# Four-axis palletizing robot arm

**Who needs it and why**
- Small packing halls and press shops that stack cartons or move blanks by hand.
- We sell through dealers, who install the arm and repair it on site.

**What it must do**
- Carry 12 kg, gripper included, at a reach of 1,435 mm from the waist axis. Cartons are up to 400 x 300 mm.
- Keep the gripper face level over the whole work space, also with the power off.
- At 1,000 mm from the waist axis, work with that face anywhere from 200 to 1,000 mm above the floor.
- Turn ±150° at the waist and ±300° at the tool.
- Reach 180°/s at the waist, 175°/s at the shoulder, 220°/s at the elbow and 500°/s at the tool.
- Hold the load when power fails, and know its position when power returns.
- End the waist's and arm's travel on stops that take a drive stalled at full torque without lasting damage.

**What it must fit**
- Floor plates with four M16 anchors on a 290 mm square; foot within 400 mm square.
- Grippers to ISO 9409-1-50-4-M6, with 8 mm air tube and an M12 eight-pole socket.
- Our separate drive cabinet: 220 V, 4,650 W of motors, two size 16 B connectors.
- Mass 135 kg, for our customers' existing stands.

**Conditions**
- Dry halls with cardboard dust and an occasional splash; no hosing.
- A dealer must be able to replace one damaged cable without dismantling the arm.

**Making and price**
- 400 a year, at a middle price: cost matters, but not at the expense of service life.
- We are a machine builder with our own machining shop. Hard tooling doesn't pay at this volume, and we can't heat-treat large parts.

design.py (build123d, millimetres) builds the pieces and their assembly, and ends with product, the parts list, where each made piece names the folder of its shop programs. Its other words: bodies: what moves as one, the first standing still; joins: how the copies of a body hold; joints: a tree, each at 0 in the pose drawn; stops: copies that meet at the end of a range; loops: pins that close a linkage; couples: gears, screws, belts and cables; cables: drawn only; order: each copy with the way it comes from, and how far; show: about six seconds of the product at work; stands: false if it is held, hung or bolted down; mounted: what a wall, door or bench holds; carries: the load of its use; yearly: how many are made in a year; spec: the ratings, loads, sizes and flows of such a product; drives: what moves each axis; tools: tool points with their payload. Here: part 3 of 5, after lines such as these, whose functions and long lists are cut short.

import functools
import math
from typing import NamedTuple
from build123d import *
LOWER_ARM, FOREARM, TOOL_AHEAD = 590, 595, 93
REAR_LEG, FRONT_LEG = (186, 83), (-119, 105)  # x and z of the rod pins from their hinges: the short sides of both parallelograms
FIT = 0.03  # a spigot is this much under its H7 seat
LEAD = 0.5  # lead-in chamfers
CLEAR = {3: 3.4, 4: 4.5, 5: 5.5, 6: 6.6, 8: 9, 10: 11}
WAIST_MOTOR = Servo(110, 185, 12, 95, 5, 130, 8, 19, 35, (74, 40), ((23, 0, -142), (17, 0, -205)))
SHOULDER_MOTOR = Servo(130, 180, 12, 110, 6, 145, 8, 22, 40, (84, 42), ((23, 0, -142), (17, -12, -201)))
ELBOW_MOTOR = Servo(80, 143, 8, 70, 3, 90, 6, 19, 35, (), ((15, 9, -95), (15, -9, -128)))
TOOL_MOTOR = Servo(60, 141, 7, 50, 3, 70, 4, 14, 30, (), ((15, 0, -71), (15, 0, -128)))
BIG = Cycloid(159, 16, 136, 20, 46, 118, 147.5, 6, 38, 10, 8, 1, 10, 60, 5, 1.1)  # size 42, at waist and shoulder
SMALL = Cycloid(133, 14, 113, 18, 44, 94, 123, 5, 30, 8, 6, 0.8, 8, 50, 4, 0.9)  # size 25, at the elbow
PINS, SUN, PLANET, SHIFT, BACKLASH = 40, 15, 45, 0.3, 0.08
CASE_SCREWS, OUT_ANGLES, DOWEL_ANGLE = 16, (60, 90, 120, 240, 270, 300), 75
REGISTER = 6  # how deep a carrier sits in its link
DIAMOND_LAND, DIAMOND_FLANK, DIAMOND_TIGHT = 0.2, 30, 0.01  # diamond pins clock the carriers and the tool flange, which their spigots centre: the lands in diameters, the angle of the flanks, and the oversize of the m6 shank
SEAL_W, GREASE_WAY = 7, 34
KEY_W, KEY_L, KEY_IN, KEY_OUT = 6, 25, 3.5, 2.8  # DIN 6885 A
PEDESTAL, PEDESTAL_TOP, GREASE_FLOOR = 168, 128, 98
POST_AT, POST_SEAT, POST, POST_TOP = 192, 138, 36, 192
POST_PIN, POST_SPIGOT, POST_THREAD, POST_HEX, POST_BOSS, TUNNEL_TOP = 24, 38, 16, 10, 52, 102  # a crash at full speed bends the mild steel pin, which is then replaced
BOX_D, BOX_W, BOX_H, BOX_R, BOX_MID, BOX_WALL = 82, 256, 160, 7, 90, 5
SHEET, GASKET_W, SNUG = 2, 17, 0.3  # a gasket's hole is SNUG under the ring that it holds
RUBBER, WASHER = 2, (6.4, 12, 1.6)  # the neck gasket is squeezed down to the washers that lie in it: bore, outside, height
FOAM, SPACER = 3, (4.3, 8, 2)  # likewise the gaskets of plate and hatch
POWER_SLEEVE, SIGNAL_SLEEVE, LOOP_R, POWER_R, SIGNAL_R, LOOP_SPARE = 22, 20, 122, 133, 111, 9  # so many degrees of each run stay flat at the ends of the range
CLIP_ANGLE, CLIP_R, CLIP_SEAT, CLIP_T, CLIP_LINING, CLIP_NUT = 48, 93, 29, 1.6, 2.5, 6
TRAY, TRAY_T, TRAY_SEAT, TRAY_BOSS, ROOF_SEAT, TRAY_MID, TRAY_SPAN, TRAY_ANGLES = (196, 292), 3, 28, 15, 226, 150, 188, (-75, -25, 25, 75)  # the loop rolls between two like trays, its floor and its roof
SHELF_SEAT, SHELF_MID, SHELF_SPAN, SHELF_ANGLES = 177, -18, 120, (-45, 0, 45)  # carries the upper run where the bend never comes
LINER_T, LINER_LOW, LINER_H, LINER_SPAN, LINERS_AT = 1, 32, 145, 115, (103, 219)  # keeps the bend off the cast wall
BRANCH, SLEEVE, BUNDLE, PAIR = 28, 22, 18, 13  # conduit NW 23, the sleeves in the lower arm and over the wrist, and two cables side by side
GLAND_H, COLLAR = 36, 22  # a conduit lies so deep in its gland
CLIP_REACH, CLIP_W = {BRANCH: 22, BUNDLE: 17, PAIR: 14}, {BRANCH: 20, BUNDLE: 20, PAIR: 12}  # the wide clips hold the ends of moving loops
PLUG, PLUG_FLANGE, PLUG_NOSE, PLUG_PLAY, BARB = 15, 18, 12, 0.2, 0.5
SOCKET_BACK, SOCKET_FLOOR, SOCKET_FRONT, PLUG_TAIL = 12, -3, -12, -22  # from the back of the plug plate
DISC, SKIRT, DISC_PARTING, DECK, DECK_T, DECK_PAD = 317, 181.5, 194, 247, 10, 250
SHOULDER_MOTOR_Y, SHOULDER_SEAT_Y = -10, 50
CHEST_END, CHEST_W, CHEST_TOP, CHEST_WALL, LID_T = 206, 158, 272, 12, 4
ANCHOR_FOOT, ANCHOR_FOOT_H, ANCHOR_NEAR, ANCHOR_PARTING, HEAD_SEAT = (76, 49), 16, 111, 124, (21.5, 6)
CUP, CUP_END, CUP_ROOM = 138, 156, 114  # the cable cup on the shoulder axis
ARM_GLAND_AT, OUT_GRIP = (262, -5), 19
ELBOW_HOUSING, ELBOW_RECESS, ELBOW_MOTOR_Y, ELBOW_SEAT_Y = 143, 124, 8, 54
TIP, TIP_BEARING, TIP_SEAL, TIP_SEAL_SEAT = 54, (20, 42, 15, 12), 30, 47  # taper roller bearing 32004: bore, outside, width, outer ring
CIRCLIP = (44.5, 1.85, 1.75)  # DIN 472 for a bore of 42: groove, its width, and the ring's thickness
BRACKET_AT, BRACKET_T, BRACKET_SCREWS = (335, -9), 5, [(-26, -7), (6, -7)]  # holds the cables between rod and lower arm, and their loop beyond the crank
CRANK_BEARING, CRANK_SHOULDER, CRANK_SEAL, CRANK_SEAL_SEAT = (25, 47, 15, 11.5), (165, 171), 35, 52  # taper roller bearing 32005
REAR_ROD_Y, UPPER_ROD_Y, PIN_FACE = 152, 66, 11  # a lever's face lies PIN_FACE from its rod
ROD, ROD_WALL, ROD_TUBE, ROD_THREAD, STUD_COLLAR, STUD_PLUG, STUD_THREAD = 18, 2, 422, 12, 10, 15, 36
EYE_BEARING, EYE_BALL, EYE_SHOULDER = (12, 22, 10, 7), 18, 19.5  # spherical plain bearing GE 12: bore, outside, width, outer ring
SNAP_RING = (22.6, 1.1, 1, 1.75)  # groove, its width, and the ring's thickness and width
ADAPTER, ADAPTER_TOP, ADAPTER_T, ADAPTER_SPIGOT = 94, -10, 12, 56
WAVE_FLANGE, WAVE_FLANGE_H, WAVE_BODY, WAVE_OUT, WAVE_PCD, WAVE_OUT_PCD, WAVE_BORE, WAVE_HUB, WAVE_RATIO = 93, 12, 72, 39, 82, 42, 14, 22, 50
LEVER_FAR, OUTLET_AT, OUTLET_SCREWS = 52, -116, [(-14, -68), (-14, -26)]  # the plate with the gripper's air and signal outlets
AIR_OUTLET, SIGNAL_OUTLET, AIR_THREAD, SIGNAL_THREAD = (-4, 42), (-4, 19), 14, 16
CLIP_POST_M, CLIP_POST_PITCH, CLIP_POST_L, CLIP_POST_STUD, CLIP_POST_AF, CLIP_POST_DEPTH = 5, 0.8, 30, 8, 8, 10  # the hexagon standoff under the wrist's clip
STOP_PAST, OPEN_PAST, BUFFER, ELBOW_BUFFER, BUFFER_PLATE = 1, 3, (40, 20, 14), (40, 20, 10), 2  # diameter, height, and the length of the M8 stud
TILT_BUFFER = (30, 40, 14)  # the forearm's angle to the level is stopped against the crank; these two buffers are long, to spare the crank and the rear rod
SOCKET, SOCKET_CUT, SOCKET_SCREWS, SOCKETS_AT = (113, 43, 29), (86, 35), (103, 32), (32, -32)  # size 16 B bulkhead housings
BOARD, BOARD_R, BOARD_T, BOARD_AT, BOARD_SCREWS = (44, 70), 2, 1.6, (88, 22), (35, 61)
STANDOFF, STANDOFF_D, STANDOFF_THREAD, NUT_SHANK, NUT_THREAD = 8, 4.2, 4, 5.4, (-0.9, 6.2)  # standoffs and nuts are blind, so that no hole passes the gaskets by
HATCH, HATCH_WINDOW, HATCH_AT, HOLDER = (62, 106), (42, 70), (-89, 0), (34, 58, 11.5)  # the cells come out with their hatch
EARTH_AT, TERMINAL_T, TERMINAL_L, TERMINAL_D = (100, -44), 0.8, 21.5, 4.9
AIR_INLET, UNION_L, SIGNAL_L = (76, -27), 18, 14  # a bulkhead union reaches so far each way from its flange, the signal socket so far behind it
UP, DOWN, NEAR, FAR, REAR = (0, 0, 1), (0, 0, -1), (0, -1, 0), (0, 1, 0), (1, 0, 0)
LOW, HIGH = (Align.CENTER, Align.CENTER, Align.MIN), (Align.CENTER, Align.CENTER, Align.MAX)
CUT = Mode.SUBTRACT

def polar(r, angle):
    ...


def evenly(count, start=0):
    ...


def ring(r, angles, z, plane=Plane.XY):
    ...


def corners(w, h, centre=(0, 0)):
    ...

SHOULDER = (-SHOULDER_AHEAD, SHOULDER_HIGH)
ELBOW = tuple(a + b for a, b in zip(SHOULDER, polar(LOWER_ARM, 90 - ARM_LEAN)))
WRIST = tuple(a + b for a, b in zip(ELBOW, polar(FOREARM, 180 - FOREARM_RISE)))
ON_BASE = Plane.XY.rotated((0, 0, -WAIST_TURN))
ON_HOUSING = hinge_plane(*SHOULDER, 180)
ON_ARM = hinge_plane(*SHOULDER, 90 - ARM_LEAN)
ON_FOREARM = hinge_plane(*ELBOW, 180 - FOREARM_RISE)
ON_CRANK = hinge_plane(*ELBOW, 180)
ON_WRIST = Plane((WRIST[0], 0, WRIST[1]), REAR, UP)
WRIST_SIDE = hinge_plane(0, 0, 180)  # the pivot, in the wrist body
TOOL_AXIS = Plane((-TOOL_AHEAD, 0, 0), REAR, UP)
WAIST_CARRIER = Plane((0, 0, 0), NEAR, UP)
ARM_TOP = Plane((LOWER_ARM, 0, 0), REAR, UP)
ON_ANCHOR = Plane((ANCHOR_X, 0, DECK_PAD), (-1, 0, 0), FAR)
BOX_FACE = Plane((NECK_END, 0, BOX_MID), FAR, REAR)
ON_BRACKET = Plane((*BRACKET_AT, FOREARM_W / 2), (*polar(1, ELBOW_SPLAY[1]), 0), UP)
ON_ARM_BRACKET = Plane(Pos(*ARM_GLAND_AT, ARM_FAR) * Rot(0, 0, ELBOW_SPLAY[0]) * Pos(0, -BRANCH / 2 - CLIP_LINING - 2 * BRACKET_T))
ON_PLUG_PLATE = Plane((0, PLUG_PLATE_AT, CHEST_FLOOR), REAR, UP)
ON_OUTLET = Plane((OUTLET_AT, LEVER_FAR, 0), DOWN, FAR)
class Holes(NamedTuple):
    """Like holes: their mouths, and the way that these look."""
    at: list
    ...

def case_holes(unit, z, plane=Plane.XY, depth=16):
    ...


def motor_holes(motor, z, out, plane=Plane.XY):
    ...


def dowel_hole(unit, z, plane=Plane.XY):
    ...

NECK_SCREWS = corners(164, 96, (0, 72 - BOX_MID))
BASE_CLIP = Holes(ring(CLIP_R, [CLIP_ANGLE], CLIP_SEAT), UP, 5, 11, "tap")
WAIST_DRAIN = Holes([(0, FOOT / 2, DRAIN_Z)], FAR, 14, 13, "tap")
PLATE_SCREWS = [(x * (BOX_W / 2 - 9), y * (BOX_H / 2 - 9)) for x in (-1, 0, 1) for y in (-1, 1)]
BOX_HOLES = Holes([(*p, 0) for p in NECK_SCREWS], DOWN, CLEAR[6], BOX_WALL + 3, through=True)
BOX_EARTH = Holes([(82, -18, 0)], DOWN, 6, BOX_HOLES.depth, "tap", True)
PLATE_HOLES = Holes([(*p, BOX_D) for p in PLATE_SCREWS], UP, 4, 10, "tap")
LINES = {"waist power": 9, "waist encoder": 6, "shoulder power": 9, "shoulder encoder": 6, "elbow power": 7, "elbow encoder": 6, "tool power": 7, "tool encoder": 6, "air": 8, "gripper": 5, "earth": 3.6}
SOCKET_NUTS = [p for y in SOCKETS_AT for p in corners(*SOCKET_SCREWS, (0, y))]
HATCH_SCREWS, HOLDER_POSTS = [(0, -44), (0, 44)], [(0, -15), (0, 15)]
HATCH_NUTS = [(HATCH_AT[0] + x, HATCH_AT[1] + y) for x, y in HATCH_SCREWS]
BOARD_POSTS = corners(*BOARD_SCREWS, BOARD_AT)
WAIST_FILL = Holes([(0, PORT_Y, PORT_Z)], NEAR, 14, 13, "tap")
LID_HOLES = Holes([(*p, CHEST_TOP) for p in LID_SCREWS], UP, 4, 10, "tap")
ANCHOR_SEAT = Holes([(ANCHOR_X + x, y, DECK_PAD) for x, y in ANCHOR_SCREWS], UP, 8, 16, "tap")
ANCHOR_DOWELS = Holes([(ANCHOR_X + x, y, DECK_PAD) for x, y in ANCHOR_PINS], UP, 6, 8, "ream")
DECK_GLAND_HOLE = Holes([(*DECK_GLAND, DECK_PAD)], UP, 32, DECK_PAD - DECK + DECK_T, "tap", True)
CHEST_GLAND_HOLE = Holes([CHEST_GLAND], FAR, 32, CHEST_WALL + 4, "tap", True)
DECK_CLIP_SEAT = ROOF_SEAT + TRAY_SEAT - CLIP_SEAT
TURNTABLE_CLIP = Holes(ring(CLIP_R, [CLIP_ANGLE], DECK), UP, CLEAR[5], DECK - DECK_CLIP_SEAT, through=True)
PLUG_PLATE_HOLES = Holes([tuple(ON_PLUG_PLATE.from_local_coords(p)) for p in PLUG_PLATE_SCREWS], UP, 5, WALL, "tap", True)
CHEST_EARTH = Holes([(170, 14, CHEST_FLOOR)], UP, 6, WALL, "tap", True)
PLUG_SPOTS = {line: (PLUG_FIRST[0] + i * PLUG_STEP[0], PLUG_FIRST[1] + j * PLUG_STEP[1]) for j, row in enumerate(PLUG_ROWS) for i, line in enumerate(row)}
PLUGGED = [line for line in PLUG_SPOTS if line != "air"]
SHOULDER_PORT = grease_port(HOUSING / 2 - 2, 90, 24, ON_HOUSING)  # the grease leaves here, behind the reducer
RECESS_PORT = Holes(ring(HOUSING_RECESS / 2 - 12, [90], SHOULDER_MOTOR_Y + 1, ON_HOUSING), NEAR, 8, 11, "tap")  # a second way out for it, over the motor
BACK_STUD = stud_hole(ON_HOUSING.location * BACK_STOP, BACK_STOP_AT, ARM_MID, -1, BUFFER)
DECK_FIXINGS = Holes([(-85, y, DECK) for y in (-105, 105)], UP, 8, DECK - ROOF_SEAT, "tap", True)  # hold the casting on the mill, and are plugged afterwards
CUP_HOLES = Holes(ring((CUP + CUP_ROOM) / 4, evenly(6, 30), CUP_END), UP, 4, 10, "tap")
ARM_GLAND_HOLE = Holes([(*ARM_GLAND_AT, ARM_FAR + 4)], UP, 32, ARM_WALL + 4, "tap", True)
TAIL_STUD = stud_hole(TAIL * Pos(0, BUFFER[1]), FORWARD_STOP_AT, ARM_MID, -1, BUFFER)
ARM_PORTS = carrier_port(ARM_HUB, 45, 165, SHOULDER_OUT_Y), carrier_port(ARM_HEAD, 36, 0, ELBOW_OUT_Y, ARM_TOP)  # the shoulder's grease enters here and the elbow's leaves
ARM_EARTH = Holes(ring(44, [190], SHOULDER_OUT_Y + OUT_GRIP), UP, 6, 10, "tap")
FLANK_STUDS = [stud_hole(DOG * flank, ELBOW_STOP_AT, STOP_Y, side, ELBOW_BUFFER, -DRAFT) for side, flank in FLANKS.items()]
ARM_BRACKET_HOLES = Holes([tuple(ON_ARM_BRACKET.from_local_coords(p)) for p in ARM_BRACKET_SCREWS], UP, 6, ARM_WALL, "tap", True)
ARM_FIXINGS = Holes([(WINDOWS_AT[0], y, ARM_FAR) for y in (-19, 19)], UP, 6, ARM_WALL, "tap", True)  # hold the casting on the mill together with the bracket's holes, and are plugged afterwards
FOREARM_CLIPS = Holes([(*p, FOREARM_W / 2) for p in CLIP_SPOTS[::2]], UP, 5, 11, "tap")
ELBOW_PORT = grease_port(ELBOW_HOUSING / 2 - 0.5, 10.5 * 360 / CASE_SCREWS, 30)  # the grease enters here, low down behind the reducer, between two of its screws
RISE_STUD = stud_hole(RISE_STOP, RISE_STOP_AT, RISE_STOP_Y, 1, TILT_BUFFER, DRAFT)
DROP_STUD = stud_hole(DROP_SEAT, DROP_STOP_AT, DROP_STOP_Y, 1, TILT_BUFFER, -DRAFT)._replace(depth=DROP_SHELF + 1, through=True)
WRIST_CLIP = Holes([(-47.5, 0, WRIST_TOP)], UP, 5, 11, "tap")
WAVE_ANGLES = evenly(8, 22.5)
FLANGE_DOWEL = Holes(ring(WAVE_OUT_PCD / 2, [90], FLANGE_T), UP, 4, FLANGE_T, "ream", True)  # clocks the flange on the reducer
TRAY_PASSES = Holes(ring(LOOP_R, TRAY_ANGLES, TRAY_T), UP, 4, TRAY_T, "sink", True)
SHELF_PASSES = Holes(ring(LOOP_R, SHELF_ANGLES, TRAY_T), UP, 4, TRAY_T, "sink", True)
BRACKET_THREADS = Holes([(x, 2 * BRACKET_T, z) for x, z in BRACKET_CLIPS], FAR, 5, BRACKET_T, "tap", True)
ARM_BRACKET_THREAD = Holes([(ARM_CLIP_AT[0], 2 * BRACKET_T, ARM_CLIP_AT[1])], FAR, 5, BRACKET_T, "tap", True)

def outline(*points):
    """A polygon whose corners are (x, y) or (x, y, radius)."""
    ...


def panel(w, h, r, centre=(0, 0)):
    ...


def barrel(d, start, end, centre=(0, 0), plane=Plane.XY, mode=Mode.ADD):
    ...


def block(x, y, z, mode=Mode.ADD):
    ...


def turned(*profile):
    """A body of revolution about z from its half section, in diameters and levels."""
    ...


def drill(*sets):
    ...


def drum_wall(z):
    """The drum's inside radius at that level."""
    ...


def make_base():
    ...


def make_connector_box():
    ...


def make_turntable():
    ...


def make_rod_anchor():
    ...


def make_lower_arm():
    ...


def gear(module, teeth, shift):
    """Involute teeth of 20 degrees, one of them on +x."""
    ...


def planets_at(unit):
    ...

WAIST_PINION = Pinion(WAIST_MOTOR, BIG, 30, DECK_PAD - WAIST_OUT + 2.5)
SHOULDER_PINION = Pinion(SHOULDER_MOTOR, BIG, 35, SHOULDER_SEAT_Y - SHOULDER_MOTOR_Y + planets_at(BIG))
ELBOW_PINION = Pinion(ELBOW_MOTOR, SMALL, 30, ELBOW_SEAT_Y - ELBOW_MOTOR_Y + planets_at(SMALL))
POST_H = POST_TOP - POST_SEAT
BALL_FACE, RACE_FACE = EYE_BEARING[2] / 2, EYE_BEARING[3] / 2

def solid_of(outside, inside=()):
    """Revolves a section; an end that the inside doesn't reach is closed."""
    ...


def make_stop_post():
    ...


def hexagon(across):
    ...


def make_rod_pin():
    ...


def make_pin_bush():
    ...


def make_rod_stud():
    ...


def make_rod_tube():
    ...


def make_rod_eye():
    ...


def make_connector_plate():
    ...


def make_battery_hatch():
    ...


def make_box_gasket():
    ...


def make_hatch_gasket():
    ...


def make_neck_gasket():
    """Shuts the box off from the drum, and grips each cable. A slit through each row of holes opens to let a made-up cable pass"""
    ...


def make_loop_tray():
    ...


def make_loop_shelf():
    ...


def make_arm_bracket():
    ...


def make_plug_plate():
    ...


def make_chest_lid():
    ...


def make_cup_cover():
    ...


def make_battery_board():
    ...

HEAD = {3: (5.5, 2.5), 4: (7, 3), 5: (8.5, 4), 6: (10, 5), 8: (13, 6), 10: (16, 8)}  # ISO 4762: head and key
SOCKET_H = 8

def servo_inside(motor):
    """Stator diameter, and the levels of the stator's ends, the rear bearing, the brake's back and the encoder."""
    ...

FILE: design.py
def servo_case(motor):
    stator, front, back, bearing, brake, encoder = servo_inside(motor)
    half, screw, head = motor.frame / 2, motor.pcd / math.sqrt(8), HEAD[motor.screw][0] / 2 + 1
    with BuildPart() as case:
        with BuildSketch():
            RectangleRounded(motor.frame, motor.frame, motor.frame / 9)
            with PolarLocations(motor.pcd / 2, 4, 45):
                Circle(CLEAR[motor.screw] / 2, mode=CUT)
        extrude(amount=-motor.flange)
        with BuildSketch(Plane.XY.offset(-motor.flange)):
            Rectangle(motor.frame, motor.frame)
            with GridLocations(motor.frame, motor.frame, 2, 2):  # the corners are hollowed for the screws
                if motor.cap:
                    RectangleRounded(2 * (half - screw + head), 2 * (half - screw + head), head, mode=CUT)
                else:
                    Circle((half - screw) * math.sqrt(2) + head, mode=CUT)
        extrude(amount=motor.flange - motor.length)
        chamfer(case.edges().group_by(Axis.Z)[0], 1)
        for seam in (front, back) if motor.cap else (front, back, 28 - motor.length):  # joints of the end shields and of a plain encoder cap
            with BuildSketch(Plane.XY.offset(seam)):
                Rectangle(motor.frame + 2, motor.frame + 2)
                Rectangle(motor.frame - 1, motor.frame - 1, mode=CUT)
            extrude(amount=0.8, mode=CUT)
        barrel(motor.pilot - FIT, 0, motor.pilot_h)
        if motor.cap:
            with BuildSketch(Plane.XY.offset(-motor.length)):
                Circle(motor.cap[0] / 2 - 3)
                with PolarLocations(motor.cap[0] / 2 - 3, 26):
                    Rectangle(6, 4)
                with Locations((half / 2, motor.sockets[1][1])):
                    Rectangle(half, 36)
            extrude(amount=-motor.cap[1])
            block((half - 1, half + 3), (-18, 18), (motor.sockets[0][2] - 22, motor.sockets[0][2] + 22))
        for thread, y, z in motor.sockets:
            barrel(thread, half - 2, half + 3 + SOCKET_H, (y, z), Plane.YZ)
            extrude(Plane.YZ.offset(half - 1) * panel(thread + 9, thread + 9, 2, (y, z)), 4, dir=REAR)  # the socket's square flange and its screws
            for screw_at in corners(thread + 4, thread + 4, (y, z)):
                barrel(3.5, half, half + 4.5, screw_at, Plane.YZ)
        journal = motor.shaft + 1
        add(turned((0, motor.pilot_h), (journal + 1, motor.pilot_h), (journal + 1, -2), (2 * journal, -2), (2 * journal, -12), (stator, -12), (stator, bearing + 4), (2 * journal, bearing + 4), (2 * journal, bearing - 6), (stator, bearing - 6),
                   (stator, brake), (journal + 1, brake), (journal + 1, encoder), (46, encoder), (46, encoder - 16), (0, encoder - 16)), mode=CUT)
    return case.part


@functools.cache
def tube(outer, inner, low, high):
    return turned((inner, low), (outer, low), (outer, high), (inner, high))


def servo_stator(motor):
    stator, front, back = servo_inside(motor)[:3]
    gap = 0.55 * stator + 1
    return turned((gap + 4, front + 4), (stator - 6, front + 4), (stator - 6, front - 4), (stator, front - 4), (stator, back + 6), (stator - 6, back + 6), (stator - 6, back - 2), (gap + 4, back - 2), (gap + 4, back + 6), (gap, back + 6), (gap, front - 4), (gap + 4, front - 4))


def servo_bearing(motor):
    return tube(2 * motor.shaft + 2, motor.shaft + 1.05, 0, 10)


def servo_brake(motor):
    stator, _, _, bearing, brake, _ = servo_inside(motor)
    return turned((motor.shaft + 2, brake), (stator - 4, brake), (stator - 4, bearing - 16), (stator - 14, bearing - 16), (stator - 14, bearing - 12), (stator - 4, bearing - 12), (stator - 4, bearing - 9), (motor.shaft + 2, bearing - 9))


def servo_encoder(motor):
    encoder = servo_inside(motor)[5]
    return turned((9, encoder), (42, encoder), (42, encoder - 14), (0, encoder - 14), (0, encoder - 10), (9, encoder - 10))


def key_place(motor):
    """Width, length and depth of the key in the shaft, and where its middle lies."""
    w, length, depth = (KEY_W, KEY_L, KEY_IN) if motor.shaft > 17 else (5, 16, 3)
    return w, length, depth, Plane((motor.shaft / 2 - depth, 0, motor.reach - 3 - length / 2), UP, REAR).location


def servo_rotor(motor):
    stator, front, back, _, _, encoder = servo_inside(motor)
    w, length, depth, place = key_place(motor)
    shaft, journal = motor.shaft - 0.01, motor.shaft + 1
    with BuildPart() as rotor:
        add(solid_of([(8, encoder - 9), (8, encoder + 1), (journal, encoder + 1), (journal, back + 6), (0.55 * stator, back + 6), (0.55 * stator, front - 4), (journal, front - 4), (journal, motor.pilot_h - 1), (shaft, motor.pilot_h - 1), (shaft, motor.reach - LEAD), (shaft - 1, motor.reach)]))
        extrude(place * panel(length, w, w / 2 - 0.01), depth + 1, mode=CUT)
        barrel(5, motor.reach - 14, motor.reach, mode=CUT)
    return rotor.part


def parallel_key(motor):
    w, length = key_place(motor)[:2]
    with BuildPart() as key:
        with BuildSketch():
            SlotOverall(length, w)
        extrude(amount=w)
        chamfer(key.edges().group_by(Axis.Z)[0] + key.edges().group_by(Axis.Z)[-1], 0.3)
    return key.part


def plug_sizes(thread):
    """Level of the cable's way over the socket's foot, and how far the tail reaches."""
    return SOCKET_H + 0.45 * thread, 1.4 * thread


def angled_plug(thread):
    """A keyed round plug with a coupling nut; the cable leaves along +x."""
    level, tail = plug_sizes(thread)
    with BuildPart() as plug:
        add(solid_of([(thread + 4, 0), (thread + 4, SOCKET_H), (thread + 1, SOCKET_H), (thread + 1, level + 0.4 * thread), (thread - 3, level + 0.4 * thread + 2)], [(thread, 0), (thread, SOCKET_H - 0.5)]))
        barrel(0.7 * thread, 0, tail, (0, level), Plane.YZ)
    return plug.part


# Bought: cycloidal reducers, with the carrier's cranks on x. The cranks' own bearings are left out
def centres(unit):
    return unit.module * (SUN + PLANET) / 2


def front_of(unit):
    return unit.out - REGISTER - 2


DISC_T, DISCS_AT = 8, (-4, 4.5)
RING_CORD = 2


def groove(d, z):
    """The groove of an O-ring on a spigot."""
    return [(d, z - 1.35), (d - 3.1, z - 1.35), (d - 3.1, z + 1.35), (d, z + 1.35)]


def cycloid_case(unit):
    spigot, seat = unit.spigot - FIT, 2 * unit.pin_r + 6
    with BuildPart() as case:
        add(turned((seat, -unit.back), (spigot - 1, -unit.back), (spigot, LEAD - unit.back), *groove(spigot, -4), (spigot, 0), (unit.flange, 0), (unit.flange, unit.flange_h), (spigot, unit.flange_h), (spigot, front_of(unit)),
                   (seat, front_of(unit)), (seat, 14), (2 * unit.pin_r, 14), (2 * unit.pin_r, -7), (seat, -7)))
        with Locations(*ring(unit.pin_r, evenly(PINS), 4.25)):
            Cylinder(unit.pin / 2, 18.5)
        drill(Holes(ring(unit.pcd / 2, evenly(CASE_SCREWS), unit.flange_h), UP, CLEAR[unit.screw], unit.flange_h))
    return case.part

def cycloid_bearing(unit):
    """One of the two angular contact main bearings."""
    outer, inner = 2 * unit.pin_r + 6, unit.carrier - 12
    with BuildPart() as bearing:
        add(tube(outer, outer - 5, 0, 10))
        add(tube(inner + 5, inner + 0.05, 0, 10))
        with Locations(*ring((outer + inner) / 4, evenly(24), 5)):
            Sphere((outer - inner) / 4 - 1.6)
    return bearing.part


def cycloid_seal(unit):
    outer, lip = 2 * unit.pin_r + 6, unit.carrier - 1.4  # the lip is drawn as moulded, under the carrier's size
    return turned((lip, 0), (unit.carrier + 2.5, 0), (unit.carrier + 2.5, 4), (outer - 2, 4), (outer - 2, 0), (outer, 0), (outer, 6), (unit.carrier + 1.5, 6), (lip, 2))


def carrier_threads(unit):
    return Holes(ring(unit.out_r, OUT_ANGLES, unit.out), UP, unit.out_screw, 2 * unit.out_screw - 1)


def cycloid_carrier(unit):
    face, journal, way = unit.carrier - FIT, unit.carrier - 12, 22 * unit.module
    with BuildPart() as carrier:
        add(tube(journal, 1.25 * centres(unit) + 1, -unit.back + 1, -5))
        add(turned((way, 13.5), (journal, 13.5), (journal, 24), (face, 24), *groove(face, unit.out - 3), (face, unit.out - LEAD), (face - 1, unit.out), (way, unit.out)))
        for side in (-1, 1):
            barrel(0.6 * unit.out_r, -6, 14, (0, side * unit.out_r))
            barrel(14 * unit.module + 0.06, -unit.back, unit.out, (side * centres(unit), 0), mode=CUT)
            barrel(unit.module * (PLANET + 3), planets_at(unit) - 1.5, unit.out, (side * centres(unit), 0), mode=CUT)
        drill(carrier_threads(unit), dowel_hole(unit, unit.out)._replace(out=UP, kind="drill"))
    return carrier.part


def cycloid_crank(unit):
    """A crankshaft with its two eccentrics and its planet gear."""
    with BuildPart() as crank:
        barrel(14 * unit.module, -unit.back + 1, planets_at(unit) + 1)
        for z, side in zip(DISCS_AT, (1, -1)):
            barrel(20 * unit.module, z, z + DISC_T, (side * unit.throw, 0))
        extrude(Pos(0, 0, planets_at(unit)) * gear(unit.module, PLANET, -SHIFT), unit.face, dir=UP)
    return crank.part


def cycloid_disc(unit):
    points = []
    for a in evenly(8 * (PINS - 1)):
        path, way = (Vector(polar(unit.pin_r, a)) - Vector(polar(unit.throw * k, PINS * a)) for k in (1, PINS))
        points.append(tuple(path - way.normalized() * (unit.pin / 2 + 0.15))[:2])
    with BuildPart() as lobed:
        with BuildSketch():
            with BuildLine():
                Spline(*points, periodic=True)
            make_face()
            Circle(9 * unit.module + unit.throw + 0.3, mode=CUT)
            with Locations((centres(unit), 0), (-centres(unit), 0)):
                Circle(10 * unit.module + 0.03, mode=CUT)
            with Locations((0, unit.out_r), (0, -unit.out_r)):
                Circle(0.3 * unit.out_r + unit.throw + 0.5, mode=CUT)
        extrude(amount=DISC_T)
    return lobed.part


def gearing(unit, carrier, turn):
    """Places of the cranks and the discs in a carrier that is turned so far against its case."""
    angle = -PINS * turn
    cranks = [carrier * Pos(side * centres(unit), 0) * Rot(0, 0, angle) for side in (1, -1)]
    discs = [carrier * Pos(*polar(side * unit.throw, angle), z) * Rot(0, 0, 90 - 90 * side) for z, side in zip(DISCS_AT, (1, -1))]
    return cranks, discs


# Bought: strain wave unit. z = 0 lies on the adapter, and the output looks to +z. Its teeth, rollers and seals are left out
def make_wave_case():
    with BuildPart() as case:
        add(turned((ADAPTER_SPIGOT, 0), (WAVE_FLANGE - 1, 0), (WAVE_FLANGE, LEAD), (WAVE_FLANGE, WAVE_FLANGE_H), (WAVE_BODY, WAVE_FLANGE_H), (WAVE_BODY, WAVE_OUT - 1.5), (WAVE_BODY - 1, WAVE_OUT - 1),
                   (55, WAVE_OUT - 1), (55, 35), (66, 35), (66, 27), (53, 27), (53, 14), (51.4, 14), (51.4, 4), (ADAPTER_SPIGOT, 4)))
        drill(Holes(ring(WAVE_PCD / 2, WAVE_ANGLES, 0), DOWN, CLEAR[5], WAVE_FLANGE_H))
    return case.part


WAVE_THREADS = Holes(ring(WAVE_OUT_PCD / 2, WAVE_ANGLES, WAVE_OUT), UP, 4, 8)
WAVE_DOWEL = Holes([(*FLANGE_DOWEL.at[0][:2], WAVE_OUT)], UP, FLANGE_DOWEL.d, 6)


def make_wave_output():
    """The flexspline's cup on the output hub."""
    with BuildPart() as output:
        add(turned((49.4, 5), (51, 5), (51, 13), (50.2, 13), (50.2, 27.5), (54, 27.5), (54, WAVE_OUT), (WAVE_BORE, WAVE_OUT), (WAVE_BORE, 27), (49.4, 27)))
        drill(WAVE_THREADS, WAVE_DOWEL)
    return output.part


def make_wave_bearing():
    return tube(66, 54.05, 27, 35)


WAVE_END = TOOL_MOTOR.reach - ADAPTER_T


def make_wave_generator():
    with BuildPart() as hub:
        add(turned((TOOL_MOTOR.shaft, -8), (WAVE_HUB - 1, -8), (WAVE_HUB, -7), (WAVE_HUB, 6), (49.3, 6), (49.3, 13), (WAVE_HUB, 13), (WAVE_HUB, WAVE_END + 3), (CLEAR[5], WAVE_END + 3), (CLEAR[5], WAVE_END), (TOOL_MOTOR.shaft, WAVE_END)))
        block((0, TOOL_MOTOR.shaft / 2 + 2.3), (-2.5, 2.5), (-8, WAVE_END), CUT)
    return hub.part


# Bought: bearings, seals and fittings
def taper_cone(size):
    """Lean of the rollers, half of their own taper, their distance from the apex, and the apex."""
    lean, half = math.radians(14), math.radians(2)
    reach = (size[0] + size[1]) / 4 / math.sin(lean)
    return lean, half, reach, 0.47 * size[2] - reach * math.cos(lean)


def taper_outer(size):
    lean, half, _, apex = taper_cone(size)
    race = [(2 * (z - apex) * math.tan(lean + half) + 0.08, z) for z in (size[3], 0)]
    return turned((size[1] - 1.2, 0), (size[1], 0.6), (size[1], size[3]), *race)


def taper_inner(size):
    lean, half, reach, apex = taper_cone(size)
    width, long = size[2], 0.6 * size[2]
    small, large = [2 * (z * width - apex) * math.tan(lean - half) + 0.1 for z in (0.13, 0.81)]
    with BuildPart() as cone:
        add(turned((size[0], 0), (small + 1.2, 0), (small + 1.2, 0.13 * width), (small, 0.13 * width), (large, 0.81 * width + 0.3), (large + 3, 0.81 * width + 0.3), (large + 3, width), (size[0] + 1.2, width), (size[0], width - 0.6)))
        with Locations(*[Rot(0, 0, a) * Pos(0, 0, apex) * Rot(0, math.degrees(lean), 0) * Pos(0, 0, reach) for a in evenly(18)]):
            Cone((reach - long / 2) * math.tan(half), (reach + long / 2) * math.tan(half), long)
    return cone.part


@functools.cache
def lip_seal(shaft, outer):
    """The air side lies on z = 0. The rubber jacket has the press allowance of DIN 3760."""
    h, w = outer + 0.3 - shaft, SEAL_W
    cup = [(0.93, 0), (1, 0.1), (1, 0.9), (0.93, 1), (0.76, 1), (0.72, 0.95), (0.72, 0.28)]
    lip = [(0.3, 0.28), (0.25, 0.42), (0.36, 0.6), (0.36, 0.88), (0.23, 0.95), (0, 0.72), (0.2, 0.28), (0.22, 0)]
    return turned(*[(shaft + a * h, b * w) for a, b in cup], *[(shaft + 2 * a * min(w, 0.85 * h / 2 + 1), b * w) for a, b in lip])


@functools.cache
def o_ring(spigot):
    """As it lies in its groove, stretched by 2 to 3 %."""
    with BuildPart() as rubber:
        Torus((spigot - 3 + RING_CORD) / 2, RING_CORD / 2)
    return rubber.part


def make_circlip():
    outer, ear, width, gap = CIRCLIP[0] / 2, 5.9, 4.1, 10
    with BuildPart() as clip:
        with BuildSketch():
            Circle(outer)
            with Locations((0, -0.2 * width)):
                Circle(outer - 0.8 * width, mode=CUT)
            with PolarLocations(outer - ear / 2, 2, -114, 96):
                Circle(ear / 2 - 0.05)
                Circle(1.25, mode=CUT)
            Rectangle(gap, 2 * outer, align=(Align.CENTER, Align.MAX), mode=CUT)
        extrude(amount=CIRCLIP[2])
    return clip.part


def make_snap_ring():
    groove_d, _, thickness, width = SNAP_RING
    with BuildPart() as snap:
        add(tube(groove_d, groove_d - 2 * width, 0, thickness))
        block((0, groove_d), (-2, 2), (0, thickness), CUT)
    return snap.part


def make_eye_race():
    with BuildPart() as race:
        barrel(EYE_BEARING[1], -RACE_FACE, RACE_FACE)
        Sphere(EYE_BALL / 2 + 0.02, mode=CUT)
    return race.part


def make_eye_ball():
    with BuildPart() as ball:
        Sphere(EYE_BALL / 2)
        add(tube(EYE_BEARING[1], EYE_BEARING[0], -BALL_FACE, BALL_FACE), mode=Mode.INTERSECT)
    return ball.part


def buffer_plate(size):
    d, _, stud = size
    return solid_of([(6.6, -stud), (8, 0.7 - stud), (8, 0), (d, 0), (d, BUFFER_PLATE)])


def buffer_pad(size):
    with BuildPart() as pad:
        barrel(size[0], BUFFER_PLATE, size[1])
        fillet(pad.edges().group_by(Axis.Z)[-1], 2)
    return pad.part


def screw_of(head, d, length, key, top):
    with BuildPart() as screw:
        add(solid_of([(0.8 * d, -length), (d, 0.1 * d - length), *head]))
        extrude(Pos(0, 0, top) * hexagon(key), 0.5 * d if top > 0.7 * d else 0.35 * d, dir=DOWN, mode=CUT)
    return screw.part


@functools.cache
def cap_screw(d, length):
    across, key = HEAD[d]
    return screw_of([(d, 0), (across, 0), (across, 0.9 * d), (across - 0.2 * d, d)], d, length, key, d)


@functools.cache
def sunk_screw(d, length):
    return screw_of([(d, -0.62 * d), (2.24 * d, 0)], d, length, d / 2 + 0.5, 0)


@functools.cache
def button_screw(d, length):
    return screw_of([(d, 0), (1.9 * d, 0), (1.9 * d, 0.1 * d), (1.5 * d, 0.36 * d), (0.8 * d, 0.55 * d)], d, length, d / 2 + 0.5, 0.55 * d)


def screw_plug(d, length):
    return screw_of([(d, 0)], d, length, d / 2, 0)


def nut(d, across, height, collar=0):
    with BuildPart() as part:
        extrude(hexagon(across), height, dir=UP)
        add(turned((0, 0), (across, 0), (1.16 * across, 0.05 * across), (1.16 * across, height - 0.05 * across), (across, height), (0, height)), mode=Mode.INTERSECT)
        if collar:
            add(turned((0, height), (across - 1, height), (across - 3.6, height + collar), (0, height + collar)))
        barrel(d, 0, height + collar, mode=CUT)
    return part.part


@functools.cache
def dowel(d, length):
    return solid_of([(0.8 * d, 0), (d, 0.1 * d), (d, length - 0.1 * d), (0.8 * d, length)])


def diamond_pin(d, length, shank):
    """Its round shank is pressed in below z = 0. Its head bears on two lands, on y, and gives along x, which points away from the spigot's axis."""
    head = length - shank
    tip = d / 2 + DIAMOND_LAND * d / 2 / math.tan(math.radians(DIAMOND_FLANK))
    side = tip * math.tan(math.radians(DIAMOND_FLANK))
    with BuildPart() as pin:
        add(turned((0, 0), (d - FIT, 0), (d - FIT, head - 0.1 * d), (0.8 * d, head), (0, head)))
        extrude(outline((side, 0), (0, tip), (-side, 0), (0, -tip)), head, mode=Mode.INTERSECT)
        add(turned((0, -shank), (0.8 * d, -shank), (d + DIAMOND_TIGHT, 0.1 * d - shank), (d + DIAMOND_TIGHT, 0), (0, 0)))
    return pin.part


BONDED, BONDED_T = {5: (5.7, 7, 9), 6: (6.7, 8.25, 11)}, 1  # bonded seals by thread: inside of the lip, inside and outside of the ring


def bonded_ring(d):
    return tube(BONDED[d][2], BONDED[d][1], 0, BONDED_T)


def bonded_lip(d):
    lip, web = BONDED[d][0], BONDED[d][1] - 0.02
    lower = [(lip, 0.3 * BONDED_T), (0.75 * lip + 0.25 * web, -0.15), ((lip + web) / 2, -0.15), (web, 0)]
    return turned(*lower, *[(across, BONDED_T - z) for across, z in lower[::-1]])


def make_clinch_nut():
    """The flange lies on the sheet at z = 0."""
    return solid_of([(NUT_SHANK, NUT_THREAD[0]), (NUT_SHANK, 0), (7.9, 0), (7.9, 2.7), (5.2, 2.7), (5.2, 10.3)], [(4, z) for z in NUT_THREAD])


def make_standoff():
    return solid_of([(STANDOFF_D, 0), (STANDOFF_D, STANDOFF)], [(3, STANDOFF - STANDOFF_THREAD), (3, STANDOFF)])


def make_ring_terminal():
    """The wire leaves along +x."""
    with BuildPart() as terminal:
        barrel(12, 0, TERMINAL_T)
        block((0, 12), (-1.7, 1.7), (0, TERMINAL_T))
        barrel(TERMINAL_D, 11, TERMINAL_L, (0, TERMINAL_D / 2 + 0.1), Plane.YZ)
        barrel(6.4, 0, TERMINAL_T, mode=CUT)
    return terminal.part


def make_gland():
    with BuildPart() as gland:
        add(solid_of([(32, -10), (32, 12), (34, 12), (34, GLAND_H - 2), (32, GLAND_H)]))
        for z, h in ((0, 5), (14, 11)):
            extrude(Pos(0, 0, z) * hexagon(36), h, dir=UP)
        barrel(26, -10, 4, mode=CUT)
        barrel(22, 4, GLAND_H, mode=CUT)  # the seal
        barrel(BRANCH + 0.4, GLAND_H - COLLAR, GLAND_H, mode=CUT)  # the collar, in which a conduit is held and can turn
    return gland.part


def make_air_union():
    """A push-in bulkhead union; its flange lies on z = 0."""
    with BuildPart() as union:
        add(solid_of([(12, -UNION_L), (12, 3 - UNION_L), (AIR_THREAD, 3 - UNION_L), (AIR_THREAD, UNION_L - 3), (12, UNION_L - 3), (12, UNION_L)],
                     [(LINES["air"], -UNION_L), (LINES["air"], -2), (6, -2), (6, 2), (LINES["air"], 2), (LINES["air"], UNION_L)]))
        add(nut(AIR_THREAD, 17, 4))
    return union.part


def make_gripper_socket():
    """An M12 panel socket; its flange lies on z = 0."""
    with BuildPart() as socket:
        add(solid_of([(9, -SIGNAL_L), (13, -10), (SIGNAL_THREAD, -10), (SIGNAL_THREAD, 4), (14.5, 4), (14.5, 13)], [(12, 5), (12, 13)]))
        add(nut(SIGNAL_THREAD, 18, 4))
        barrel(8, 4, 12)  # the insert
    return socket.part


def p_clip(width, *bundles):
    """A steel band with a rubber lining, which opens to take its bundles, each a diameter and a reach. The screw is on z, and they run along y on the side of +x."""
    height = max(d for d, _ in bundles) / 2 + CLIP_LINING
    with BuildPart() as clip:
        with BuildSketch(Plane.XZ):
            for _, reach in bundles:
                with Locations((reach, height)):
                    Circle(height - 0.2)
            Polygon((-6, 0), (reach, 0), (reach, CLIP_T), (-6, CLIP_T), align=None)
            for d, reach in bundles:
                with Locations((reach, height)):
                    Circle(d / 2, mode=CUT)
        extrude(amount=width / 2, both=True)
        barrel(5.3, 0, CLIP_T, mode=CUT)
    return clip.part


@functools.cache
def bundle_clip(bundle):
    return p_clip(CLIP_W[bundle], (bundle, CLIP_REACH[bundle]))


def make_trunk_clip():
    return p_clip(CLIP_W[BRANCH], (SIGNAL_SLEEVE, SIGNAL_R - CLIP_R), (POWER_SLEEVE, POWER_R - CLIP_R))


def make_deck_clip():
    """The trunk's clip with a captive nut."""
    with BuildPart() as clip:
        add(make_trunk_clip())
        barrel(9, 0, CLIP_NUT)
        barrel(5, 0, CLIP_NUT, mode=CUT)
    return clip.part


def make_clip_post():
    with BuildPart() as standoff:
        Cylinder(0.59 * CLIP_POST_AF, CLIP_POST_L, align=LOW)
        chamfer(standoff.edges().filter_by(GeomType.CIRCLE), 0.08 * CLIP_POST_AF)  # turned ends, which cut the hexagon's corners
        with BuildSketch():
            RegularPolygon(CLIP_POST_AF / 2, 6, major_radius=False, rotation=30)
        extrude(amount=CLIP_POST_L, mode=Mode.INTERSECT)
        with Locations((0, 0, CLIP_POST_L)):
            Cylinder(CLIP_POST_M / 2, CLIP_POST_DEPTH, align=HIGH, mode=CUT)  # female thread, at its major diameter
        Cylinder(CLIP_POST_M / 2 - 0.65 * CLIP_POST_PITCH, 1.5 * CLIP_POST_PITCH, align=HIGH)  # undercut
        with Locations((0, 0, -1.5 * CLIP_POST_PITCH)):
            Cylinder(CLIP_POST_M / 2, CLIP_POST_STUD - 1.5 * CLIP_POST_PITCH, align=HIGH)  # stud
        chamfer(standoff.edges().group_by(Axis.Z)[0], 0.6 * CLIP_POST_PITCH)
    return standoff.part


def make_drum_liner():
    with BuildPart() as liner:
        with BuildSketch(Plane.XZ.rotated((0, 0, -LINER_SPAN / 2))):
            Polygon(*[(drum_wall(z) - t, z) for t, z in ((LINER_T, LINER_LOW), (0, LINER_LOW), (0, LINER_LOW + LINER_H), (LINER_T, LINER_LOW + LINER_H))], align=None)
        revolve(axis=Axis.Z, revolution_arc=LINER_SPAN)
    return liner.part


def barbs(across, catch, tip, width, angles):
    """Two ramps on opposite walls, which catch at one level and run out at another."""
    for angle in angles:
        extrude(Rot(0, 0, angle) * Plane.XZ.location * outline((across / 2 - 0.3, catch), (across / 2 + PLUG_PLAY / 2 + BARB, catch), (across / 2 - 0.3, tip)), width / 2, both=True)


def make_trunk_socket():
    """Its flange lies on z = 0 and its cable leaves along +z. The contacts are left out"""
    room = PLUG_NOSE + PLUG_PLAY
    with BuildPart() as socket:
        block((-PLUG / 2, PLUG / 2), (-PLUG / 2, PLUG / 2), (SOCKET_FRONT, SOCKET_BACK))
        extrude(panel(PLUG_FLANGE, PLUG_FLANGE, 1), 2, dir=UP)
        barbs(PLUG, -SHEET - 0.05, SOCKET_FRONT + 3, 5, (0, 180))
        block((-room / 2, room / 2), (-room / 2, room / 2), (SOCKET_FRONT, SOCKET_FLOOR), CUT)
        block((-2.2, 2.2), (-PLUG, PLUG), (SOCKET_FRONT + 2.95, SOCKET_FLOOR), CUT)  # the windows of the plug's latches
        block((room / 2 - 2, room / 2), (room / 2 - 2, room / 2), (SOCKET_FRONT, SOCKET_FLOOR))  # the key
    return socket.part


def make_lead_plug():
    """As it sits in its socket."""
    half = PLUG_NOSE / 2
    with BuildPart() as plug:
        extrude(Pos(0, 0, PLUG_TAIL) * panel(PLUG, PLUG, 2), SOCKET_FRONT - PLUG_TAIL, dir=UP)
        block((-half, half), (-half, half), (SOCKET_FRONT, SOCKET_FLOOR - 0.2))
        block((1.2 - half, half - 1.2), (1.2 - half, half - 1.2), (SOCKET_FRONT, SOCKET_FLOOR), CUT)
        block((half - 2, half), (half - 2, half), (SOCKET_FRONT, SOCKET_FLOOR), CUT)
        barbs(PLUG_NOSE, SOCKET_FRONT + 3, SOCKET_FLOOR - 0.5, 4, (90, 270))
    return plug.part


def make_bulkhead_socket():
    with BuildPart() as socket:
        extrude(panel(*SOCKET[:2], 3), 5, dir=UP)
        extrude(panel(SOCKET_CUT[0] + 7, SOCKET[1], 3), SOCKET[2], dir=UP)
        extrude(Pos(0, 0, 14) * panel(SOCKET_CUT[0] - 1, SOCKET_CUT[1], 2), SOCKET[2], dir=UP, mode=CUT)
        extrude(Pos(0, 0, -14) * panel(SOCKET_CUT[0] - 8, SOCKET_CUT[1] - 2, 2), 36, dir=UP)  # the insert
        with Locations((0, 0, 22)):
            with GridLocations(9, 7, 8, 4):
                Cylinder(1.4, 10, align=HIGH, mode=CUT)
        for x in (-24, 24):  # pegs of the hood's levers
            barrel(6, -SOCKET[1] / 2 - 4, -SOCKET[1] / 2 + 1, (x, 16), Plane.XZ)
            barrel(6, SOCKET[1] / 2 - 1, SOCKET[1] / 2 + 4, (x, 16), Plane.XZ)
        drill(Holes([(*p, 5) for p in corners(*SOCKET_SCREWS)], UP, CLEAR[4], 5))
    return socket.part


CELL, CELL_L, CELLS_AT = 14.3, 50.3, (-8.5, 8.5)


def make_cell_holder():
    with BuildPart() as holder:
        Box(*HOLDER, align=LOW)
        for x in CELLS_AT:  # the bays' walls close a little over the cells
            barrel(CELL + 0.05, -CELL_L / 2 - 0.05, CELL_L / 2 + 0.05, (x, 2 + CELL / 2), Plane.XZ, CUT)
        for post in HOLDER_POSTS:
            barrel(7, 2, HOLDER[2], post, mode=CUT)
        drill(Holes([(*p, 2) for p in HOLDER_POSTS], UP, CLEAR[3], 2))
    return holder.part


def make_cell():
    return solid_of([(13.5, 0), (CELL, 0.5), (CELL, 48.6), (13.5, 49.1), (5.1, 49.1), (5.1, CELL_L)])


# Places
def spot(point, out=UP, along=None):
    return Plane(tuple(point), x_dir=along, z_dir=out).location


def on(holes, lift=0, flip=False):
    """Where a screw or pin stands over each hole, or at its other end."""
    out = Vector(holes.out)
    return [spot(Vector(p) + out * lift, -out if flip else out) for p in holes.at]


def level(z, flip=False):
    return Pos(0, 0, z) * Rot(180 * flip, 0, 0)


BASE, HOUSING_AT, ARM, FORE, CRANK, HAND, ANCHOR = (p.location for p in (ON_BASE, ON_HOUSING, ON_ARM, ON_FOREARM, ON_CRANK, ON_WRIST, ON_ANCHOR))
NECK = BASE * BOX_FACE.location
BOX = NECK * level(WASHER[2])
PLATE = BOX * level(BOX_D + SPACER[2])
HATCH_ON = PLATE * Pos(*HATCH_AT, SHEET + SPACER[2])
PIVOT = HAND * WRIST_SIDE.location
TOOL = HAND * TOOL_AXIS.location * level(ADAPTER_TOP, True) * Rot(0, 0, 90)
WAVE = TOOL * level(ADAPTER_T)
ARM_END = ARM * ARM_TOP.location
CASES = BASE * level(PEDESTAL_TOP), HOUSING_AT * level(SHOULDER_SEAT_Y), FORE * level(ELBOW_SEAT_Y)
CARRIERS = WAIST_CARRIER.location * level(PEDESTAL_TOP), ARM * level(SHOULDER_SEAT_Y), ARM_END * level(ELBOW_SEAT_Y)
UNITS = BIG, BIG, SMALL
TURNS = [(case.inverse() * carrier).orientation.Z for case, carrier in zip(CASES, CARRIERS)]
GEARING = [gearing(*each) for each in zip(UNITS, CARRIERS, TURNS)]
FIRST_STAGE = PLANET / SUN
PINIONS = WAIST_PINION, SHOULDER_PINION, ELBOW_PINION
SUNS = [carrier * Rot(0, 0, PINS * FIRST_STAGE * turn) for carrier, turn in zip(CARRIERS, TURNS)]
ROTORS = SUNS[0] * level(DECK_PAD - PEDESTAL_TOP, True), SUNS[1] * level(SHOULDER_MOTOR_Y - SHOULDER_SEAT_Y), SUNS[2] * level(ELBOW_MOTOR_Y - ELBOW_SEAT_Y), TOOL
MOTORS = spot((0, 0, DECK_PAD), DOWN, NEAR), HOUSING_AT * level(SHOULDER_MOTOR_Y) * Rot(0, 0, 180), FORE * level(ELBOW_MOTOR_Y), TOOL
SERVOS = WAIST_MOTOR, SHOULDER_MOTOR, ELBOW_MOTOR, TOOL_MOTOR
TAILS = ((0, -0.3, 1), (0, -0.8, 0.6)), ((0, 1, 0), (0, 1, 0)), ((0, 0, 1), (0, 0, 1)), ((0, -1, 0), (0, -1, 0))  # the way that each cable leaves its motor
PLUGS = [[at * spot((motor.frame / 2 + 3.5, y, z), REAR, tail) for (_, y, z), tail in zip(motor.sockets, tails)] for motor, at, tails in zip(SERVOS, MOTORS, TAILS)]
ANCHOR_AT = tuple(a + b for a, b in zip(SHOULDER, REAR_LEG))
REAR_PIN_AT, FRONT_PIN_AT, LEVER_AT = [tuple(a + b for a, b in zip(hinge, leg)) for hinge, leg in ((ELBOW, REAR_LEG), (ELBOW, FRONT_LEG), (WRIST, FRONT_LEG))]
EYE_ENDS = (ANCHOR_AT, REAR_PIN_AT, REAR_ROD_Y, NEAR), (REAR_PIN_AT, ANCHOR_AT, REAR_ROD_Y, FAR), (FRONT_PIN_AT, LEVER_AT, UPPER_ROD_Y, FAR), (LEVER_AT, FRONT_PIN_AT, UPPER_ROD_Y, NEAR)
EYES = [spot((a[0], y, a[1]), lever, (b[0] - a[0], 0, b[1] - a[1])) for a, b, y, lever in EYE_ENDS]
SHANKS = [eye * Plane.YZ.location for eye in EYES]
STUDS = [shank * level((length - ROD_TUBE) / 2, True) for shank, length in zip(SHANKS, (LOWER_ARM, LOWER_ARM, FOREARM, FOREARM))]
TRUNK_CLIP, DECK_CLIP = BASE * spot(BASE_CLIP.at[0], UP, polar(1, CLIP_ANGLE)), spot((*TURNTABLE_CLIP.at[0][:2], DECK_CLIP_SEAT), DOWN, polar(1, CLIP_ANGLE))
TRAYS = BASE * Rot(0, 0, TRAY_MID) * level(TRAY_SEAT), Rot(0, 0, TRAY_MID) * level(ROOF_SEAT, True)
SHELF = BASE * Rot(0, 0, SHELF_MID) * level(SHELF_SEAT)
BRACKET_ON, ARM_BRACKET_ON, OUTLET_ON, PLUG_PLATE_ON = FORE * ON_BRACKET.location, ARM * ON_ARM_BRACKET.location, HAND * ON_OUTLET.location, ON_PLUG_PLATE.location
POST_ON = OUTLET_ON * Pos(*OUTLET_SCREWS[0], SHEET)
BRANCH_CLIPS = *[BRACKET_ON * spot(p, FAR, side) for p, side in zip(BRACKET_THREADS.at, (UP, REAR))], ARM_BRACKET_ON * spot(ARM_BRACKET_THREAD.at[0], FAR, UP)
BUNDLE_CLIPS = FORE * spot(FOREARM_CLIPS.at[1], UP, NEAR), POST_ON * level(CLIP_POST_L)
PAIR_CLIPS = FORE * spot(FOREARM_CLIPS.at[0], UP, NEAR), HAND * spot(WRIST_CLIP.at[0], UP, REAR)
CHEST_SOCKETS = {line: PLUG_PLATE_ON * spot((x, 2 * SHEET, z), FAR, REAR) for line, (x, z) in PLUG_SPOTS.items()}
UNIONS = PLATE * Pos(*AIR_INLET, SHEET), OUTLET_ON * spot((AIR_OUTLET[0], 2 * SHEET, AIR_OUTLET[1]), FAR, UP) * Rot(0, 0, 30), CHEST_SOCKETS["air"] * Rot(0, 0, 30)
GRIPPER_SOCKET = OUTLET_ON * spot((SIGNAL_OUTLET[0], 2 * SHEET, SIGNAL_OUTLET[1]), FAR, REAR)
GLANDS = on(DECK_GLAND_HOLE)[0], on(CHEST_GLAND_HOLE)[0], ARM * level(CUP_END + SHEET), ARM * on(ARM_GLAND_HOLE)[0]
BOARD_ON = PLATE * spot((*BOARD_AT, SHEET - STANDOFF), DOWN, REAR)
HOLDER_ON = HATCH_ON * spot((0, 0, SHEET - STANDOFF), DOWN, REAR)

TERMINALS = (*[PLATE * spot((*EARTH_AT, -k * TERMINAL_T), DOWN, polar(1, angle)) for k, angle in enumerate((180, 212))],
             *[BOX * spot((*BOX_EARTH.at[0][:2], BOX_EARTH.depth + k * TERMINAL_T), UP, polar(1, angle)) for k, angle in enumerate((270, 110))], ARM * spot(ARM_EARTH.at[0], UP, polar(1, 10)),
             *[spot(CHEST_EARTH.at[0], UP, polar(1, angle)) * level(k * TERMINAL_T) for k, angle in enumerate((135, 90))])
BUFFERS = on(BACK_STUD)[0], ARM * on(TAIL_STUD)[0]
ELBOW_BUFFERS = [ARM * on(stud)[0] for stud in FLANK_STUDS]
TILT_BUFFERS = FORE * on(RISE_STUD)[0], CRANK * on(DROP_STUD)[0]
GREASE_PLUGS = on(SHOULDER_PORT)[0], *[ARM * on(ways[-1], -1)[0] for ways in ARM_PORTS], FORE * on(ELBOW_PORT, -1)[0], on(RECESS_PORT)[0]
SHAFT_ENDS = *[rotor * level(pinion.end) for rotor, pinion in zip(ROTORS, PINIONS)], WAVE * level(WAVE_END + 3)  # where a sealed screw holds a hub on its motor
TIP_SIDES = [FORE * Pos(FOREARM, 0) * Rot(180 * flip, 0, 0) for flip in (1, 0)]
CRANK_SIDES = CRANK * level(CRANK_SHOULDER[0], True), CRANK * level(CRANK_SHOULDER[1])


def motor_screws(k):
    return [MOTORS[k] * at for at in on(motor_holes(SERVOS[k], 0, DOWN), SERVOS[k].flange)]


def motor_bearings(k):
    return [MOTORS[k] * level(z) for z in (-12, servo_inside(SERVOS[k])[3] - 6)]


def main_bearings(k):
    return [CASES[k] * level(z) for z in (-17, 14)]


def spigot_rings(k):
    return CASES[k] * level(-4), CARRIERS[k] * level(UNITS[k].out - 3)


def clocked(holes):
    """Where a diamond pin stands in its hole, with x along the radius."""
    return spot(holes.at[0], UP, holes.at[0][:2])


def motor_seal(k):
    return MOTORS[k] * level(SERVOS[k].pilot_h + 2 * LEAD)


if __name__ == "__main__":
    big_case, big_carrier, big_crank, big_disc, big_bearing, big_seal = (f(BIG) for f in (cycloid_case, cycloid_carrier, cycloid_crank, cycloid_disc, cycloid_bearing, cycloid_seal))
    small_crank, small_disc, small_bearing = (f(SMALL) for f in (cycloid_crank, cycloid_disc, cycloid_bearing))
    eye, stud, rod_tube, pin, bush, circlip, gland, cell, socket = make_rod_eye(), make_rod_stud(), make_rod_tube(), make_rod_pin(), make_pin_bush(), make_circlip(), make_gland(), make_cell(), make_bulkhead_socket()
    tip_outer, tip_inner, crank_outer, crank_inner = taper_outer(TIP_BEARING), taper_inner(TIP_BEARING), taper_outer(CRANK_BEARING), taper_inner(CRANK_BEARING)
    race, ball, snap_ring, union, union_nut = make_eye_race(), make_eye_ball(), make_snap_ring(), make_air_union(), nut(AIR_THREAD, 17, 4)
    stop_plate, stop_pad, elbow_plate, elbow_pad, tilt_plate, tilt_pad = (f(size) for size in (BUFFER, ELBOW_BUFFER, TILT_BUFFER) for f in (buffer_plate, buffer_pad))
    key, jam_nut, plugs, blanks = parallel_key(WAIST_MOTOR), nut(ROD_THREAD, 18, 6), {d: angled_plug(d) for d in (15, 17, 23)}, {d: screw_plug(d, length) for d, length in ((6, 6), (8, 8), (14, 10))}
    big_dowel, small_dowel = (dowel_hole(unit, unit.out) for unit in (BIG, SMALL))
    clinch_nut, standoff, tray, liner, trunk_socket, lead_plug = make_clinch_nut(), make_standoff(), make_loop_tray(), make_drum_liner(), make_trunk_socket(), make_lead_plug()
    washer, spacer, terminal, hub_ring, hub_lip = tube(WASHER[1], WASHER[0], 0, WASHER[2]), tube(SPACER[1], SPACER[0], 0, SPACER[2]), make_ring_terminal(), bonded_ring(5), bonded_lip(5)
    assembly = Compound(children=[
        BASE * make_base(),  # Base-1
        BASE * Pos(POST_AT, 0, POST_SEAT) * make_stop_post(),  # Stop post-1
        BASE * Pos(POST_AT, 0, POST_SEAT) * tube(POST, POST_PIN - 1, 0, POST_H),  # Post buffer-1
        *[at * tray for at in TRAYS],  # Loop tray
        SHELF * make_loop_shelf(),  # Loop shelf-1
        *[place * at * sunk_screw(4, 12) for place, holes in ((TRAYS[0], TRAY_PASSES), (SHELF, SHELF_PASSES), (TRAYS[1], TRAY_PASSES)) for at in on(holes)],  # Tray screw
        *[BASE * Rot(0, 0, angle) * liner for angle in LINERS_AT],  # Drum liner
        BASE * on(WAIST_DRAIN)[0] * blanks[14],  # Drain plug-1
        NECK * level((WASHER[2] - RUBBER) / 2) * make_neck_gasket(),  # Neck gasket-1
        *[NECK * Pos(*p) * washer for p in NECK_SCREWS],  # Neck washer
        BOX * make_connector_box(),  # Connector box-1
        *[BOX * at * cap_screw(6, 20) for at in on(BOX_HOLES, -BOX_HOLES.depth, True)],  # Box screw
        PLATE * level(-(SPACER[2] + FOAM) / 2) * make_box_gasket(),  # Box gasket-1
        *[at * Pos(*p, -SPACER[2]) * spacer for at, screws in ((PLATE, PLATE_SCREWS), (HATCH_ON, HATCH_SCREWS)) for p in screws],  # Gasket spacer
        PLATE * make_connector_plate(),  # Connector plate-1
        *[BOX * at * button_screw(4, 12) for at in on(PLATE_HOLES, SPACER[2] + SHEET)],  # Plate screw
        *[PLATE * spot((*p, 0), DOWN) * clinch_nut for p in SOCKET_NUTS + HATCH_NUTS],  # Clinch nut
        *[at * spot((*p, SHEET), DOWN) * standoff for at, posts in ((PLATE, BOARD_POSTS), (HATCH_ON, HOLDER_POSTS)) for p in posts],  # Standoff
        PLATE * Pos(0, SOCKETS_AT[0], SHEET) * socket,  # Power socket-1
        PLATE * Pos(0, SOCKETS_AT[1], SHEET) * socket,  # Signal socket-1
        *[PLATE * Pos(*p, SHEET + 5) * cap_screw(4, 10) for p in SOCKET_NUTS],  # Socket screw
        *[at * terminal for at in TERMINALS],  # Ring terminal
        TERMINALS[1] * level(TERMINAL_T) * cap_screw(6, 16),  # Earth stud-1
        PLATE * Pos(*EARTH_AT, SHEET) * bonded_ring(6),  # Earth seal ring-1
        PLATE * Pos(*EARTH_AT, SHEET) * bonded_lip(6),  # Earth seal lip-1
        PLATE * Pos(*EARTH_AT, SHEET + BONDED_T) * nut(6, 10, 5.2),  # Earth nut-1
        *[at * level(TERMINAL_T) * cap_screw(6, 8) for at in (*TERMINALS[3:5], TERMINALS[6])],  # Earth screw
        *[at * union for at in UNIONS],  # Air union
        *[at * level(-SHEET, True) * union_nut for at in UNIONS],  # Union nut
        BOARD_ON * make_battery_board(),  # Battery board-1
        *[BOARD_ON * Pos(*p, BOARD_T) * button_screw(3, 5) for p in corners(*BOARD_SCREWS)],  # Board screw
        HATCH_ON * level(-(SPACER[2] + FOAM) / 2) * make_hatch_gasket(),  # Hatch gasket-1
        HATCH_ON * make_battery_hatch(),  # Battery hatch-1
        *[HATCH_ON * Pos(*p, SHEET) * button_screw(4, 10) for p in HATCH_SCREWS],  # Hatch screw
        HOLDER_ON * make_cell_holder(),  # Cell holder-1
        *[HOLDER_ON * Pos(*p, 2) * button_screw(3, 5) for p in HOLDER_POSTS],  # Holder screw
        *[HOLDER_ON * spot((x, -CELL_L / 2, 2 + CELL / 2), FAR) * cell for x in CELLS_AT],  # Cell
        Location() * make_turntable(),  # Turntable-1
        Pos(0, 0, CHEST_TOP) * make_chest_lid(),  # Chest lid-1
        *[at * sunk_screw(4, 12) for at in on(LID_HOLES, LID_T)],  # Lid screw
        PLUG_PLATE_ON * make_plug_plate(),  # Plug plate-1
        *[at * button_screw(5, 8) for at in on(PLUG_PLATE_HOLES, SHEET)],  # Plug plate screw
        *[CHEST_SOCKETS[line] * trunk_socket for line in PLUGGED],  # Trunk socket
        *[CHEST_SOCKETS[line] * lead_plug for line in PLUGGED],  # Lead plug
        on(WAIST_FILL)[0] * blanks[14],  # Fill plug-1
        *[at * blanks[8] for at in on(DECK_FIXINGS)],  # Deck plug
        ANCHOR * make_rod_anchor(),  # Rod anchor-1
        *[at * cap_screw(8, 30) for at in on(ANCHOR_SEAT, ANCHOR_FOOT_H)],  # Anchor screw
        *[at * dowel(6, 16) for at in on(ANCHOR_DOWELS, -ANCHOR_DOWELS.depth)],  # Anchor dowel
        *[at * stop_plate for at in BUFFERS],  # Shoulder buffer stud
        *[at * stop_pad for at in BUFFERS],  # Shoulder buffer
        *[at * elbow_plate for at in ELBOW_BUFFERS],  # Elbow buffer stud
        *[at * elbow_pad for at in ELBOW_BUFFERS],  # Elbow buffer
        *[at * tilt_plate for at in TILT_BUFFERS],  # Tilt buffer stud
        *[at * tilt_pad for at in TILT_BUFFERS],  # Tilt buffer
        *[at * blanks[8] for at in GREASE_PLUGS],  # Grease plug
        *[at * big_case for at in CASES[:2]],  # Reducer case
        *[at * big_carrier for at in CARRIERS[:2]],  # Reducer carrier
        *[at * big_crank for cranks, _ in GEARING[:2] for at in cranks],  # Reducer crank
        *[at * big_disc for _, discs in GEARING[:2] for at in discs],  # Reducer disc
        *[at * big_bearing for k in (0, 1) for at in main_bearings(k)],  # Reducer bearing
        *[at * level(front_of(BIG) - 6.5) * big_seal for at in CASES[:2]],  # Reducer seal
        *[spigot_rings(k)[0] * o_ring(BIG.spigot) for k in (0, 1)],  # Case ring
        *[spigot_rings(k)[1] * o_ring(BIG.carrier) for k in (0, 1)],  # Carrier ring
        *[case * at * cap_screw(6, 30) for case in CASES[:2] for at in on(case_holes(BIG, BIG.flange_h))],  # Case screw
        *[at * cap_screw(10, 35) for carrier in CARRIERS[:2] for at in [carrier * p for p in on(carrier_threads(BIG), OUT_GRIP)]],  # Carrier screw
        *[carrier * clocked(big_dowel) * diamond_pin(8, 16, big_dowel.depth) for carrier in CARRIERS[:2]],  # Carrier dowel
        ARM * make_lower_arm(),  # Lower arm-1
        *[ARM * at * blanks[6] for at in on(ARM_FIXINGS)],  # Arm plug
        ARM_BRACKET_ON * make_arm_bracket(),  # Arm bracket-1
        *[ARM * at * cap_screw(6, 12) for at in on(ARM_BRACKET_HOLES, BRACKET_T)],  # Arm bracket screw
        ARM * level(CUP_END) * make_cup_cover(),  # Cup cover-1
        *[ARM * at * button_screw(4, 10) for at in on(CUP_HOLES, SHEET)],  # Cup screw
        *[at * gland for at in GLANDS],  # Gland
        ARM * level(CUP_END, True) * nut(32, 36, 4),  # Gland nut-1
        CASES[2] * cycloid_case(SMALL),  # Elbow reducer case-1
        CARRIERS[2] * cycloid_carrier(SMALL),  # Elbow reducer carrier-1
        *[at * small_crank for at in GEARING[2][0]],  # Elbow reducer crank
